Our contract research laboratory studies how small soft machines move, and builds its own test equipment. We need a soft microrobot with a flexible body that runs, steers and carries a small sample along our bench track. Robots wear out or are cut up for study, so we need fresh ones all year.

The track exists. It is hard plastic with a friction of 0.35 at most. Its saw teeth are 0.1 mm high at 0.8 mm pitch, steep flanks facing the way the robot runs. A plate magnet beneath gives an upright field of 0.3 T, 0.35 T at the strongest spots.

Our controller has a 5 V supply and two separately regulated channels of up to 0.5 A, either polarity, 1 to 100 Hz. Its tether is two twisted pairs of 0.071 mm enamelled wire, 200 mm long. It pulls with up to 0.3 mN and is soldered on at 170 °C.

We are a soft-materials workshop. Our bench machines work only on flat stock, and one technician does all the handwork. We can't pay for hard tooling.

| Need | Target or limit |
|---|---|
| Volume | 30 a year |
| Size standing, connections included | 12 × 12 mm, 9 mm high |
| Mass without tether | 0.2 g at most |
| Payload on top | 0.1 g |
| Speed, empty / loaded | at least 20 / 15 mm/s |
| Turning, empty, both ways | 90°/s |
| Rated power in the robot, both channels at 0.5 A | 0.72 W nominal |
| Duty | 5 s runs, 30 s rests |
| Surface in a 23 °C room | below 60 °C |
| Cost, materials and bench time | 80 euros each |

---

**What the track and tether demand**

At the limits, robot and sample weigh 0.3 g, or 2.9 mN. If half rests on the feet that slide, friction and the climb up the teeth take about (0.35 + 0.1 / 0.8) × 1.47 = 0.70 mN. The tether adds 0.3 mN, so a stride must push with about 1.0 mN. One 0.8 mm tooth per stride needs 25 strides a second for 20 mm/s.

**1. Push with current in the track's own field.** Shape-memory wire cools too slowly for 25 Hz. Dielectric actuators need kilovolts, and we have 5 V. A permanently magnetised body gets no changing force from a steady field. Conductors on the body use both the magnet and the two channels directly.

**2. Make the body an arch.** In a flat sheet the upright field pushes currents only within the sheet, which gives no bending moment. In an arch, currents across the leg ends lie well below the crown, so the same forces spread or close the legs. The sheet is spring and hinge in one. I choose a wall with a mean radius of 4.8 mm, spanning 184° and 9.8 mm wide, which leaves room in the 12 mm square for feet.

**3. Let the sheet curl itself.** A curved mould would need tooling, and our machines work only on flat stock. So I build three silicone layers flat: inner 0.25 mm, outer 0.20 mm and cover 0.35 mm. The inner one is stretched 14% while the others cure on it. Cut free, it pulls the sheet into an arch. The linear estimate of curvature is 12 × 0.14 × 0.25 × 0.275 / 0.8³ = 0.23 per mm, a radius of 4.4 mm; the large strain should open that somewhat. This choice serves the cost aim most.

**4. Set the silicone at 0.4 MPa.** The 0.8 mm wall then has a plate stiffness of 0.4 × 9.8 × 0.8³ / 12 / 0.75 = 0.22 N·mm². I estimate that a steady 0.5 A spreads the claws by 1.3 mm. Plain Shore 00-30 silicone at 0.1 MPa would give four times that, about 5 mm on a 9.5 mm stance, before the sample's weight spreads it further. Four parts of it to one part PDMS, trimmed on a test strip of each batch, gives the stiffness.

**Conductors that must not stiffen the arch**

**5. Print liquid metal.** A copper wire of the trace's 0.017 mm² section has a stiffness of 2.8 N·mm², thirteen times that of the whole wall. Hair-thin copper would bend, but it hardens in cyclic bending and would have to be laid by hand in tight spirals. Gallium-indium-tin stays liquid and is printed in one stroke per coil.

**6. Use two coils side by side, one per channel.** One coil would run but not steer. On whole legs two would steer too little: one continuous sheet is stiff in twist, so both sides stride nearly alike, and I estimate 20 to 60°/s of the 90°/s needed. So a slit 0.2 mm wide runs 6 mm up the middle of each leg, between the coils. Each coil has a three-turn spiral on either leg, joined over the crown by the outermost run. Both ends therefore finish inside a spiral near the crown, and no trace crosses another. Traces are 0.23 mm wide at 0.5 mm pitch, leaving 0.27 mm of silicone between turns. Each coil lies in the middle of its half, about 0.6 mm from the slit and from the side edge.

**7. Check the drive.** The cross runs at a leg end are 3.4, 2.4 and 1.4 mm long, at 3.8, 3.3 and 2.9 mm below the crown's mid-wall. Less the return runs and corners, they enclose about 24 mm². The moment is 0.5 A × 0.3 T × 24 mm² = 3.6 µN·m a side. Both sides give 7.2 µN·m; over the 6.1 mm from crown to track that is 1.2 mN at the claws, against about 1.0 mN needed. That leaves about 0.2 mN to bend the sheet: held steady, a spread of 0.2 / 1.2 × 1.3 = 0.2 mm, less than a tooth. Running at these limits therefore rests on the legs' swing. Before release the stride must be worked out with friction and tested, and the sheet made softer if it falls short. There is no motor shaft, reducer or bearing to add friction.

**8. Size the trace by power.** Each coil is 86 mm long: 0.29 µΩ·m × 86 mm / 0.0173 mm² = 1.4 Ω, or 0.36 W at 0.5 A. With 1.7 Ω in its tether pair, a channel needs 1.6 V of the 5 V.

**Feet that grip one way**

**9. Trail all four claws.** They slide forward over the teeth and catch backward. Front feet sit on the outside of their leg and rear feet on the inside, so one left and one right pattern serve all four places. A single strip across each leg would tie the two sides together. I split it in line with the slit, and keep the 0.2 mm gap free of adhesive, which would tie them again.

**10. Cut the feet from 0.1 mm PET film.** The claw is bent 50° under the leg. Silicone adhesive fills three windows and keys the film against sliding, so in shear the joint doesn't rest on surface adhesion alone.

**Getting current in without a leak**

**11. Cast in four wire stubs.** Each is 0.25 mm copper under nickel, which keeps gallium out of the copper. The toe lies in a widened pool at the trace's end, and the cover closes over it and round the lower part of the heel. Less than 0.1 mm of cover remains above the wire, so a silicone drop 2.1 mm across seals each root. A solder bead on the tip takes the tether.

**Making 30 a year**

- Layers: blade-coated and poured flat, then one laser cut through all three. This asks for plain sheets of even thickness.
- Coils: needle-printed, with 0.6 mm corner radii so that the stroke never stops.
- Feet: laser-cut film, bent in a simple jig and primed.
- Stubs: wire, cut, chamfered, bent, plated and primed.
- Bought: alloy, Sn42Bi58 solder balls, and platinum-cure sealant and adhesive. Acetic grades would attack the metals.
- No aluminium tool touches the alloy, because gallium embrittles aluminium.

**Assembly and service**

1. Coat and cure the inner layer, then stretch it in the frame.
2. Coat the outer layer on it and cure.
3. Print both coils.
4. Melt a bead onto each stub away from the body, wash it, prime all but its toe, and set the toe in its pool with a comb.
5. Measure each coil, accepting 1.3 to 1.55 Ω. A bad trace can still be reprinted.
6. Pour the cover, then the seals.
7. Cut the two slits, then the outline; the body curls.
8. Bond the feet in a jig that levels the claws, with a strip of polyethylene film in each slit to keep the adhesive out.
9. Solder the tether at 170 °C with tweezers on the stub, and check that positive current spreads both sides.

The tether can be resoldered. A coil that fails under the cover means a new robot.

**Check against the brief**

- **Volume:** not shown. Nothing needs hard tooling, but the technician's hours for 30 robots must be worked out from a timed batch.
- **Size:** met standing, at 9.8 × 10.7 mm and 8.0 mm high over the beads, against 12 × 12 mm and 9 mm. In a loaded stride the claws reach an estimated 12.4 mm apart.
- **Mass:** met, rated 0.18 g against 0.2 g at most. About 0.124 g of silicone sheet, 0.020 g of alloy and 0.013 g of other parts make 0.16 g.
- **Payload 0.1 g:** to be tested. I estimate that it spreads the claws by 0.3 mm. The crown has no seat, so the sample must be fixed between the four leads.
- **Speed:** to be tested. I estimate 25 to 55 mm/s empty at 25 Hz, and 20 to 35 mm/s loaded at 12 Hz. One tooth a stride gives only 12 × 0.8 = 9.6 mm/s loaded, so each stride must gain two.
- **Turning 90°/s:** missed as yet. With whole legs I estimate 20 to 60°/s empty and hardly any loaded. If the sides were quite free, one tooth a stride at 16 Hz on the outer side alone would give 0.8 × 16 / 7.65 = 1.67 rad/s, or 96°/s. But the 4 mm of sheet left whole over the crown still ties them, so I can't count on 90°/s. Before release the slits must be lengthened toward the crown until a robot turns at 90°/s both ways in a test, and their ends checked for tears. The model has the 6 mm slits to start from, not the final length.
- **Power:** 0.72 W met at nominal resistance. Two coils at the 1.55 Ω acceptance limit take 0.78 W.
- **Duty and surface temperature:** to be tested. A run puts in 3.6 J. The skin over the turns is hottest, an estimated 56 °C at most after repeated runs, so the controller must enforce the 30 s rests. The tether wires run hotter, at an estimated 80 to 100 °C. At 100 °C a millimetre of this wire holds only about 1 mJ above skin temperature, too little to burn a finger, and thicker wire would run cooler but pull harder. Does your 60 °C limit cover the tether too?
- **Cost:** not costed; materials and bench time must be priced against the 80 euros before release. The flat build, self-curling body, film feet and shared foot patterns serve it.

Two more weak spots. A full closing current switched on at once could overturn the robot where the field is 0.35 T. Steady current must be raised over 0.2 s, and the gaits, which switch in 5 ms, scaled down there to 0.5 × 0.3 / 0.35 = 0.43 A. The arch should also resonate near 45 Hz empty and 32 Hz loaded, so full current is kept for steady use and the gaits at 12, 16 and 25 Hz; at any other frequency the limit is 0.15 A.

design.py (build123d, millimetres) builds the pieces and their assembly, and ends with product, the parts list, where each made piece names the folder of its shop programs. Its other words: joins: how the copies of a body hold; cables: drawn only; order: each copy with the way it comes from, and how far; show: about six seconds of the product at work; in_place: wound, tied or threaded where it sits; limbs: a latch, tab or flap that bends as part of its piece; carries: the load of its use; yearly: how many are made in a year; spec: the ratings, loads, sizes and flows of such a product; drives: what moves each axis; tools: tool points with their payload; balances: it walks, flies, swims or balances.

FILE: design.py
"""Steerable soft electromagnetic microrobot: a curled silicone sheet with two liquid metal coils, which runs over a plate magnet.

x is across the robot and z is up. It runs toward -y, so its left side is +x.
"""
import math
from functools import cache

from build123d import *


# The arch: three layers of one silicone, built up flat on a frame. The inner one is stretched, and curls the body once it is cut free.
SILICONE = "platinum silicone, 4 parts Shore 00-30 to 1 part PDMS"
MODULUS = 0.4  # MPa, +-10%; the share of PDMS is trimmed to it on a test strip of each batch
PRESTRETCH = 0.14  # along the arch, at unchanged width: a free curl of 188 degrees, which the robot's weight opens to the drawn 184
WIDTH = 9.8
BORE_R = 4.4
AXIS_Z = 1.3
HALF_ARC = 92
SLIT_W, SLIT_S = 0.2, 2  # up the middle of each leg, from its end to this far from the crown on the flat sheet; the turning test sets the final length
INNER_T, OUTER_T, COVER_T = 0.25, 0.2, 0.35  # each layer's share of the wall; each is cast on the one below, with no glue line
WALL = INNER_T + OUTER_T + COVER_T
OUTER_R = BORE_R + INNER_T
COVER_R = OUTER_R + OUTER_T
SKIN_R = COVER_R + COVER_T
MID_R = BORE_R + WALL / 2
FLAT_R = MID_R * (1 + PRESTRETCH) ** (INNER_T / WALL)  # the fibre that is as long in the arch as it was on the frame

# The coils; lengths s count from the crown, on the flat sheet
COIL_X = (WIDTH + SLIT_W) / 4  # the middle of each half, between slit and side edge
TURNS = 3
TRACE_W, TRACE_H = 0.23, 0.1
TRACE_R = COVER_R + TRACE_H - TRACE_W / 2
PITCH = 0.5
COIL_HALF_W = 1.7
SPIRAL_TOP, SPIRAL_END = 0.4, 6.8
CORNER_R = 0.6
POOL_S, POOL_D, POOL_H, POOL_EDGE_R = 2.1, 0.6, 0.15, 0.1  # the drop at each end of a trace

# The leads
STUB_D, STUB_CHAMFER = 0.25, 0.05  # 30 AWG
ANCHOR_L, ANCHOR_TOE, ANCHOR_LIFT, HEEL_R = 0.5, 0.15, 0.02, 0.35  # the buried run, its reach past the pool's middle, its gap and its bend
STUB_RISE, STUB_BEND_R, STUB_BEND, STUB_TIP = 0.35, 0.6, 50, 0.5
BEAD_D, BEAD_TAIL = 0.45, 0.3
SEAL_S, SEAL_D, SEAL_H = 1.5, 2.1, 0.3
COLLAR_D, COLLAR_H, COLLAR_FOOT_D, COLLAR_R = 0.33, 0.5, 1.2, 0.5  # where the sealant climbs the wire

# The feet
FILM_T = 0.1
FOOT_W, FOOT_H, FOOT_GAP = 3.9, 1, SLIT_W
WINDOWS, WINDOW_PITCH, RAIL = 3, 1.3, 0.3
WINDOW_W, WINDOW_H, WINDOW_R = 0.8, 0.5, 0.1
KNEE_R, CLAW_ANGLE = 0.2, 50
SKIRT, CLAW_L, CLAW_W, CLAW_TIP, CLAW_INSET, CLAW_ROOT_R = 0.1, 1.2, 0.7, 0.15, 0.1, 0.6
BOND_T = 0.05  # adhesive under a foot, at its thinnest
BOND_LIP = 0.2  # how far it stands above the foot
FOOT_X = (FOOT_GAP + FOOT_W) / 2
FOOT_Z = FOOT_H + (KNEE_R + FILM_T) * math.sin(math.radians(CLAW_ANGLE)) + (SKIRT + CLAW_L) * math.cos(math.radians(CLAW_ANGLE))
FRONT_FOOT_Y = -SKIN_R - BOND_T
REAR_FOOT_Y = math.sqrt(BORE_R**2 - (FOOT_Z - AXIS_Z) ** 2) - BOND_T  # the rear feet are the same pieces

# The drive
AMPS = 0.5
TESLA, PEAK_TESLA = 0.3, 0.35  # the upright field at the track, north pole up
BEND_RANGE = (-30, 45)  # front leg against rear leg, closed to spread: claws 6.1 to 13.5 apart
BEND_SPEED = 5400  # degrees a second, leg against leg: the fastest part of a loaded stride
CARGO_KG = 0.0001  # on the crown; an estimate
CROWN = 0.25  # half the strip between the roots of the two legs
FRONT_SHARE = 0.56  # of a bend; the rear leg makes the rest, so that front and rear claws stay level

REARWARD = Axis((0, 0, 0), (-1, 0, 0))
POOLS = [(side, end) for side in (1, -1) for end in (-1, 1)]  # left front, left rear, right front, right rear
STUB_START = Pos(0, ANCHOR_TOE, ANCHOR_LIFT + STUB_D / 2)  # on a pool, whose y points down the leg
STUB_NECK = Pos(0, -ANCHOR_L - HEEL_R, HEEL_R + STUB_RISE)
STUB_END = STUB_NECK * Pos(0, -STUB_BEND_R, 0) * Rot(STUB_BEND, 0, 0) * Pos(0, STUB_BEND_R, STUB_TIP)


def on_arch(x, s, radius):
    """A place on the arch, s from the crown toward the rear, with z pointing outward."""
    return Rot(-math.degrees(s / FLAT_R), 0, 0) * Pos(x, 0, radius)


def on_pool(side, end):
    """The middle of a pool's floor, with y pointing down its leg."""
    return Pos(side * COIL_X, 0, 0) * Rot(0, 0, 90 - 90 * end) * on_arch(0, POOL_S, COVER_R)


def curled_sheet(radius, thickness):
    """One layer of the arch, with a slit up the middle of each leg, so that the two sides can stride apart."""
    slit_end = math.degrees(SLIT_S / FLAT_R)
    with BuildPart() as sheet:
        with BuildSketch(Plane.XZ.rotated((HALF_ARC, 0, 0))):
            with Locations((0, radius + thickness / 2)):
                Rectangle(WIDTH, thickness)
        revolve(axis=REARWARD, revolution_arc=2 * HALF_ARC)
        for start in (90 + slit_end, -slit_end):  # front and rear; each cut runs out past the leg's end
            with BuildSketch(Plane.XZ.rotated((start, 0, 0))):
                with Locations((0, radius + thickness / 2)):
                    Rectangle(SLIT_W, 2 * thickness)
            revolve(axis=REARWARD, revolution_arc=90, mode=Mode.SUBTRACT)
    return sheet.part


def mirrored(part, plane):
    with BuildPart() as other_hand:
        add(part)
        mirror(about=plane, mode=Mode.REPLACE)
    return other_hand.part


@cache
def spiral_path():
    """The trace's middle line (x, s) on the left rear leg, laid flat, from the crown in to its pool."""
    corners = [(COIL_X + COIL_HALF_W, 0)]
    for k in range(TURNS):
        half, top, end = COIL_HALF_W - k * PITCH, SPIRAL_TOP + k * PITCH, SPIRAL_END - k * PITCH
        corners += [(COIL_X + half, end), (COIL_X - half, end), (COIL_X - half, top), (COIL_X + half - PITCH, top)]
    with BuildLine() as path:
        FilletPolyline(*corners[:-2], (COIL_X - half, POOL_S), (COIL_X, POOL_S), radius=CORNER_R)
    return path.wire()


def trace_section(edge, at):
    """The bead's section on the arch, square to an edge of the flat path, before it is trimmed to the layer below."""
    point, way = edge @ at, edge % at
    place = on_arch(point.X, point.Y, TRACE_R) * Plane((0, 0, 0), x_dir=(-way.Y, way.X, 0), z_dir=way).location
    with BuildSketch(Plane(place)) as section:
        with BuildLine():
            crest = CenterArc((0, 0), TRACE_W / 2, -30, 240)
            Line(crest @ 1, crest @ 0)
        make_face()
    return section.sketch


def make_inner_layer():
    """The stretched layer. It stays in tension, and so keeps the arch curled."""
    return curled_sheet(BORE_R, INNER_T)


def make_outer_layer():
    """Cast on the inner layer while that is stretched. The coils are printed on it."""
    return curled_sheet(OUTER_R, OUTER_T)


@cache
def make_anticlockwise_coil_half():
    """The liquid metal printed on one leg, winding inward anticlockwise to its pool. It runs on into a clockwise half at the crown,
    so that the current circles the same way on both legs and the field turns them against each other."""
    runs = [(edge, [trace_section(edge, k / 4) for k in range(5)]) for edge in spiral_path().order_edges()]
    toe = STUB_START * make_lead_stub()
    with BuildPart() as pool:
        with Locations(Rot(0, 0, -90)):
            Cylinder(POOL_D / 2, 2 * POOL_H)
        fillet(pool.edges().sort_by(Axis.Z)[-1], POOL_EDGE_R)
    with BuildPart() as coil:
        for edge, sections in runs:
            rise = (edge @ 1 - edge @ 0).Y
            if edge.geom_type == GeomType.CIRCLE:  # a corner
                loft(sections)
            elif abs(rise) > TRACE_W:  # a long run, along the leg
                revolve(sections[0 if rise > 0 else -1], REARWARD, math.degrees(abs(rise) / FLAT_R))
            else:  # a cross run
                extrude(sections[0], edge.length, dir=edge % 0)
        with Locations(on_pool(1, 1)):
            add(pool.part)
            add(toe, mode=Mode.SUBTRACT)
        with Locations(Rot(0, 90, 0)):
            Cylinder(COVER_R, WIDTH, mode=Mode.SUBTRACT)
    return coil.part


def make_clockwise_coil_half():
    return mirrored(make_anticlockwise_coil_half(), Plane.XZ)


def make_cover():
    """Poured over the printed coils and the stubs' anchors: one seamless skin, which takes their shape."""
    halves, stub = [make_anticlockwise_coil_half(), make_clockwise_coil_half()], STUB_START * make_lead_stub()
    with BuildPart() as cover:
        add(curled_sheet(COVER_R, COVER_T))
        with PolarLocations(0, 2):  # front and rear spirals are alike
            add(halves, mode=Mode.SUBTRACT)
        with Locations(*[on_pool(*pool) for pool in POOLS]):
            add(stub, mode=Mode.SUBTRACT)
    return cover.part


@cache
def make_lead_stub():
    """Copper wire under nickel, which keeps the gallium out of it. Its anchor is cast in: the toe lies in the pool,
    and the heel takes the tether's pull (about 0.2 N to tear it out, against the robot's 1.6 mN). The origin is the toe."""
    with BuildPart() as stub:
        with BuildLine(Plane.YZ) as path:
            anchor = Line((0, 0), (-ANCHOR_L, 0))
            heel = JernArc(anchor @ 1, (-1, 0), HEEL_R, -90)
            rise = PolarLine(heel @ 1, STUB_RISE, direction=(0, 1))
            bend = JernArc(rise @ 1, (0, 1), STUB_BEND_R, STUB_BEND)
            PolarLine(bend @ 1, STUB_TIP, 90 + STUB_BEND)
        with BuildSketch(Plane.XZ):
            Circle(STUB_D / 2)
        sweep(path=path.wire())
        chamfer([face.edge() for face in stub.faces().filter_by(GeomType.PLANE)], STUB_CHAMFER)
    return stub.part


def make_solder_bead():
    """The drop on a stub's tip, which takes the tether wire."""
    with BuildPart() as bead:
        with BuildSketch(Plane.XZ):
            with BuildLine():
                cap = CenterArc((0, 0), BEAD_D / 2, 90, -110)
                Polyline(cap @ 1, (STUB_D / 2, -BEAD_TAIL), (STUB_D / 2, -STUB_CHAMFER), (STUB_D / 2 - STUB_CHAMFER, 0), (0, 0), cap @ 0)
            make_face()
        revolve(axis=Axis.Z)
    return bead.part


def make_lead_seal():
    """A drop of silicone, cured over a stub's anchor and pool and round its root. The origin is the middle of the pool's floor."""
    axis, stub = Pos(0, 0, -COVER_R), STUB_START * make_lead_stub()
    dome_r = ((SEAL_D / 2) ** 2 + SEAL_H**2) / (2 * SEAL_H)
    root = Plane(Pos(0, (STUB_START * STUB_NECK).position.Y, COVER_T))
    with BuildPart() as seal:
        with Locations(axis * on_arch(0, SEAL_S - POOL_S, SKIN_R + SEAL_H - dome_r) * Rot(0, 90, 0)):
            Sphere(dome_r)
        with BuildSketch(root.rotated((90, 0, 0))):
            with BuildLine():
                flank = RadiusArc((COLLAR_FOOT_D / 2, 0), (COLLAR_D / 2, COLLAR_H), COLLAR_R)
                Polyline(flank @ 1, (0, COLLAR_H), (0, 0), flank @ 0)
            make_face()
        revolve(axis=Axis(root.origin, root.z_dir))
        with Locations(axis * Rot(0, 90, 0) * Rot(0, 0, 90)):
            Cylinder(SKIN_R, WIDTH, mode=Mode.SUBTRACT)
        add(stub, mode=Mode.SUBTRACT)
    return seal.part


def foot_plate():
    """A foot above its knee, with the windows that key it to its adhesive."""
    with BuildSketch() as plate:
        Rectangle(FOOT_W, FOOT_H, align=(Align.CENTER, Align.MAX))
        with Locations((0, -RAIL - WINDOW_H / 2)):
            with GridLocations(WINDOW_PITCH, 0, WINDOWS, 1):
                RectangleRounded(WINDOW_W, WINDOW_H, WINDOW_R, mode=Mode.SUBTRACT)
    return plate.sketch


def claw_outline():
    """A left foot below its knee, laid flat: a narrow skirt with the claw at its outer end."""
    edge, tip = FOOT_W / 2, -SKIRT - CLAW_L
    with BuildSketch() as claw:
        Polygon((-edge, 0), (-edge, -SKIRT), (edge - CLAW_W, -SKIRT), (edge - CLAW_INSET - CLAW_TIP, tip), (edge - CLAW_INSET, tip), (edge, 0), align=None)
        fillet(claw.vertices().sort_by_distance((edge - CLAW_W, -SKIRT, 0))[0], CLAW_ROOT_R)
    return claw.sketch


def make_left_foot():
    """The claw trails: it slides forward over the track's teeth and catches in them backward. The origin is the middle of the bonded face's top edge."""
    knee = Axis((0, KNEE_R, -FOOT_H), (1, 0, 0))
    slope = Plane(Pos(knee.position) * Rot(CLAW_ANGLE, 0, 0) * Pos(0, -KNEE_R, 0) * Rot(90, 0, 0))
    with BuildPart() as foot:
        with BuildSketch(Plane.XZ):
            add(foot_plate())
        extrude(amount=FILM_T)
        with BuildSketch(Plane.XY.offset(-FOOT_H)):
            Rectangle(FOOT_W, FILM_T, align=(Align.CENTER, Align.MAX))
        revolve(axis=knee, revolution_arc=CLAW_ANGLE)
        with BuildSketch(slope):
            add(claw_outline())
        extrude(amount=FILM_T)
    return foot.part


def make_right_foot():
    return mirrored(make_left_foot(), Plane.YZ)


def foot_bond(foot_y, leg_radius, mode):
    """Adhesive between a flat foot and the curved leg. It fills the windows, stays out of the slit, and stands in a lip along the top edge."""
    height = FOOT_Z - AXIS_Z + BORE_R * math.sin(math.radians(HALF_ARC - 90))
    lip_y = math.copysign(math.sqrt(leg_radius**2 - (FOOT_Z + BOND_LIP - AXIS_Z) ** 2), foot_y) - foot_y
    with BuildPart() as bond:
        with BuildSketch(Plane.YZ):
            Polygon((-FILM_T, -height), (WALL, -height), (WALL, 2 * BOND_LIP), (2 * lip_y + FILM_T, 2 * BOND_LIP), (-FILM_T, 0), align=None)
        extrude(amount=FOOT_W / 2, both=True)
        with Locations(Pos(0, -foot_y, AXIS_Z - FOOT_Z) * Rot(0, 90, 0)):
            Cylinder(leg_radius, WIDTH, mode=mode)
        with BuildSketch(Plane.XZ):
            add(foot_plate())
        extrude(amount=FILM_T, mode=Mode.SUBTRACT)
    return bond.part


def make_front_bond():
    """On the outside of the front leg."""
    return foot_bond(FRONT_FOOT_Y, SKIN_R, Mode.SUBTRACT)


def make_rear_bond():
    """On the inside of the rear leg, so that all four claws trail the same way."""
    return foot_bond(REAR_FOOT_Y, BORE_R, Mode.INTERSECT)


ARCH = Pos(0, 0, AXIS_Z)
POOL_PLACES = [ARCH * on_pool(*pool) for pool in POOLS]

if __name__ == "__main__":
    clockwise, anticlockwise = make_clockwise_coil_half(), make_anticlockwise_coil_half()
    stub, bead, seal = make_lead_stub(), make_solder_bead(), make_lead_seal()
    left_foot, right_foot = make_left_foot(), make_right_foot()
    front_bond, rear_bond = make_front_bond(), make_rear_bond()
    assembly = Compound(children=[
        ARCH * make_inner_layer(),  # Inner layer-1
        ARCH * make_outer_layer(),  # Outer layer-1
        ARCH * make_cover(),  # Cover-1
        ARCH * clockwise,  # Clockwise coil half-1
        ARCH * anticlockwise,  # Anticlockwise coil half-1
        ARCH * Rot(0, 0, 180) * anticlockwise,  # Anticlockwise coil half-2
        ARCH * Rot(0, 0, 180) * clockwise,  # Clockwise coil half-2
        *[place * STUB_START * stub for place in POOL_PLACES],  # Lead stub
        *[place * STUB_START * STUB_END * bead for place in POOL_PLACES],  # Solder bead
        *[place * seal for place in POOL_PLACES],  # Lead seal
        *[Pos(FOOT_X, y, FOOT_Z) * left_foot for y in (FRONT_FOOT_Y, REAR_FOOT_Y)],  # Left foot
        *[Pos(-FOOT_X, y, FOOT_Z) * right_foot for y in (FRONT_FOOT_Y, REAR_FOOT_Y)],  # Right foot
        *[Pos(x, FRONT_FOOT_Y, FOOT_Z) * front_bond for x in (FOOT_X, -FOOT_X)],  # Front bond
        *[Pos(x, REAR_FOOT_Y, FOOT_Z) * rear_bond for x in (FOOT_X, -FOOT_X)],  # Rear bond
    ])

LEADS = range(1, len(POOLS) + 1)
COIL_HALVES = ["Clockwise coil half-1", "Anticlockwise coil half-1", "Anticlockwise coil half-2", "Clockwise coil half-2"]  # in the order of POOLS
FEET = [("Front bond-1", "Left foot-1", "Cover-1"), ("Rear bond-1", "Left foot-2", "Inner layer-1"),
        ("Front bond-2", "Right foot-1", "Cover-1"), ("Rear bond-2", "Right foot-2", "Inner layer-1")]  # in the order of POOLS

# Moment at the crown = current x field x the area that a spiral encloses, seen along the run: 3.6 uN m a side at 0.5 A and 0.3 T.
# The arch is the spring: MODULUS gives it 0.22 N mm2 as a plate. Its claws stand 9.5 apart, and 9.8 with the cargo;
# a steady 0.5 A spreads them to 10.8 or closes them to 7.9 (11.3 and 7.6 at worst, in the strongest field).
# Standing, it resonates at 45 Hz, and at 32 Hz with the cargo.
SPIRAL = spiral_path().positions([k / 1000 for k in range(1001)])
LOOP_M2 = 1e-6 * abs(sum((b.X - a.X) * (MID_R - TRACE_R * math.cos((a.Y + b.Y) / 2 / FLAT_R)) for a, b in zip(SPIRAL, SPIRAL[1:])))


def bend(name, side):
    """One axis: on that side both legs swing about the crown, against each other, each by its share of the bend.
    The bonded layers bend as one, so each has the same limb, and none ever moves alone."""
    limbs = []
    for leg, end, share in (("front", -1, FRONT_SHARE), ("rear", 1, 1 - FRONT_SHARE)):
        k = POOLS.index((side, end))
        (x0, x1), (y0, y1) = sorted((0, side * WIDTH)), sorted((end * CROWN, end * WIDTH))
        limb = {"box": [[x0, y0, -WIDTH], [x1, y1, WIDTH]], "at": [side * COIL_X, end * CROWN, AXIS_Z + MID_R], "axis": [end, 0, 0],
                "range": [round(angle * share, 1) for angle in BEND_RANGE]}
        bond, foot, footed = FEET[k]
        carried = {"Cover-1": [COIL_HALVES[k], f"Lead stub-{k + 1}", f"Solder bead-{k + 1}", f"Lead seal-{k + 1}"], "Outer layer-1": [], "Inner layer-1": []}
        carried[footed] += [bond, foot]
        names = [f"{name} bend" if leg == "front" else f"{name} rear cover", f"{name} {leg} outer layer", f"{name} {leg} inner layer"]
        limbs += [{"name": title, "of": layer, "with": copies, **limb} for title, (layer, copies) in zip(names, carried.items())]
    return limbs


LEFT_BEND, RIGHT_BEND = bend("left", 1), bend("right", -1)


def stroke(left, right, seconds=0.4):
    """Bends each side by so many degrees, leg against leg."""
    move = {limb["name"]: round(angle * limb["range"][1] / BEND_RANGE[1], 1) for limbs, angle in ((LEFT_BEND, left), (RIGHT_BEND, right)) for limb in limbs}
    return {"move": move, "seconds": seconds}


# Each coil is one unbroken thread of liquid, bought by the gram and printed in one stroke on the outer layer; it is listed in halves so that each moves with its leg
ALLOY = {"bought": "Galinstan liquid metal, 68.5 Ga 21.5 In 10 Sn, printed by needle", "material": "gallium alloy", "finish": "chrome", "grams": 0.0049}
FOOT = {"material": "PET", "finish": "#a2560c plastic", "flexible": True}

product = {
    "name": "Steerable soft electromagnetic microrobot",
    "yearly": 30,  # a laboratory's batches
    "pieces": {
        "Inner layer": {"folder": "inner_layer", "material": "silicone", "finish": "#d3d6da plastic"},
        "Outer layer": {"folder": "outer_layer", "material": "silicone", "finish": "#b0b6bf plastic"},
        "Cover": {"folder": "cover", "material": "silicone", "finish": "clear"},
        "Clockwise coil half": ALLOY,
        "Anticlockwise coil half": ALLOY,
        "Lead stub": {"folder": "lead_stub", "material": "copper", "finish": "nickel"},
        "Solder bead": {"bought": "solder ball 0.45, Sn42Bi58 (138 C), melted on", "material": "tin", "finish": "tin", "grams": 0.0004},
        # Seals and bonds are bought as paste and cure in place; they hold by adhesion and are not squeezed. Acetic grades would attack the metals.
        "Lead seal": {"bought": "clear platinum-cure silicone sealant, 0.66 ul", "material": "silicone", "finish": "clear", "grams": 0.0007},
        "Left foot": {"folder": "left_foot", **FOOT},
        "Right foot": {"folder": "right_foot", **FOOT},
        "Front bond": {"bought": "platinum-cure silicone adhesive, 0.44 ul", "material": "silicone", "finish": "#e6e4db plastic", "grams": 0.0005},
        "Rear bond": {"bought": "platinum-cure silicone adhesive, 0.53 ul", "material": "silicone", "finish": "#e6e4db plastic", "grams": 0.0006},
    },
    # Every glue join is liquid silicone that cures where it lies: on silicone, or on primed wire or film. The stubs' anchors are cast into the cover as well.
    "joins": [
        ["Inner layer-1", "Outer layer-1", "glue"],
        ["Outer layer-1", "Cover-1", "glue"],
        *[[f"Lead seal-{k}", other, "glue"] for k in LEADS for other in ("Cover-1", f"Lead stub-{k}")],
        *[[f"Solder bead-{k}", f"Lead stub-{k}", "solder"] for k in LEADS],
        *[[bond, other, "glue"] for bond, *others in FEET for other in others],
    ],
    "limbs": LEFT_BEND + RIGHT_BEND,
    # Direct Lorentz drives, with no gearing, bearing, brake, encoder or stop. Rated is 0.5 A in timed runs; peak is that current in the strongest field.
    # Each coil gives its rear leg the same moment as its front leg. The speed is the front leg's share of the bend's.
    "drives": [{"joint": joint, "by": ["Inner layer-1", coil], "rated": round(AMPS * TESLA * LOOP_M2, 7), "peak": round(AMPS * PEAK_TESLA * LOOP_M2, 7),
                "speed": round(BEND_SPEED * FRONT_SHARE, -2), "brake": False}
               for joint, coil in (("left bend", COIL_HALVES[0]), ("right bend", COIL_HALVES[2]))],
    "tools": [{"on": "Cover-1", "at": [0, 0, AXIS_Z + SKIN_R], "payload_kg": CARGO_KG}],
    "carries": [{"on": ["Cover-1"], "newtons": round(CARGO_KG * 9.81, 4)}],
    "balances": True,
    # Supply: one rail, 5 V, limited to 1 A, from the bench controller, whose stop switch cuts both of its current-regulated H-bridges.
    # Left coil:  bridge A+ > Lead stub-1 (front) > front spiral > crown > rear spiral > Lead stub-2 > A-; 1.4 ohm, 0.36 W at 0.5 A.
    # Right coil: bridge B+ > Lead stub-4 (rear) > rear spiral > crown > front spiral > Lead stub-3 > B-; the same.
    # So a positive current circles anticlockwise from above in both, and spreads both sides. The front is the leg whose feet lie on its outside.
    # Gaits at 0.3 T, scaled down in a stronger field; square waves with edges of 5 ms, all below resonance:
    #   run:   25 Hz, +0.5 A for 60% of the cycle, then -0.3 A: 25 to 55 mm/s, claws 7.7 to 12.3 apart
    #   carry: 12 Hz, +0.5 A for 60% of the cycle, then -0.5 A: 20 to 35 mm/s with the cargo, claws 6.6 to 12.4 apart
    #   turn:  16 Hz, +-0.5 A on the outer side; the inner in phase, trimmed from 0 (slippery track) to +-0.1 A: 20 to 60 degrees a second, empty, on whole legs; the slits are lengthened until a test gives 90
    # The current is the stop: at any other frequency from 1 to 100 Hz the controller allows 0.15 A. It raises a steady 0.5 A over 0.2 s, which is safe either way.
    # Heat: 0.72 W warms the arch by 16 K in 5 s and would reach 110 K, so the controller ends a run after 5 s and rests 30 s (under 60 C), and trips on an open coil.
    # Track, not on the robot: hard, slippery plastic (friction 0.35 at most) with saw teeth 0.1 high at a pitch of 0.8, their steep flanks toward -y.
    # The robot carries no board, sensor or cable: the stubs are its connector. The controller's tether is two twisted pairs of 0.071 enamelled wire, class 155,
    # 200 long, from a keyed plug (A+, A-, B+, B-) on a boom above the track. It hangs slack along the field and pulls with under 0.3 mN.
    # It is soldered to the beads at 170 C, which the silicone bears, with each stub held in tweezers below its bead.
    "cables": [],
    # Up to the seals the body lies flat on its frame, and is then slit, cut out and curls; the steps are given on the curled shape
    "order": [
        {"put": ["Inner layer-1"]},
        {"put": ["Outer layer-1"], "in_place": "poured"},
        *[{"put": [half], "from": Plane(place).z_dir, "travel": 3} for half, place in zip(COIL_HALVES, POOL_PLACES)],  # the way the printer's needle comes
        # Each stub gets its solder away from the silicone, and is washed and primed but for its toe. A comb on the frame's pins holds it in its open pool.
        *[step for k, place in zip(LEADS, POOL_PLACES) for step in (
            {"group": f"lead {k}", "steps": [{"put": [f"Lead stub-{k}"]}, {"put": [f"Solder bead-{k}"], "from": Plane(place * STUB_END).z_dir, "travel": 1}]},
            {"put": [f"@lead {k}"], "from": Plane(place).z_dir, "travel": 3})],
        {"put": ["Cover-1"], "in_place": "poured"},  # once both coils have measured 1.3 to 1.55 ohm; until then a trace can be printed again
        {"put": [f"Lead seal-{k}" for k in LEADS], "in_place": "poured"},
        *[step for bond, foot, _ in FEET for step in ({"put": [bond], "in_place": "poured"}, {"put": [foot], "from": [0, -1, 0], "travel": 2})],
    ],
    "show": [
        *[stroke(30, 30, 0.45), stroke(-8, -8, 0.35)] * 3,  # straight strides
        *[stroke(16, 10), stroke(-8, -2)] * 2,  # the left side leads: a right turn
        *[stroke(10, 16), stroke(-2, -8)] * 2,  # a left turn
        stroke(0, 0, 0.3),
    ],
    "spec": {"grams": 0.18, "volts": 5, "watts": 0.72},
}
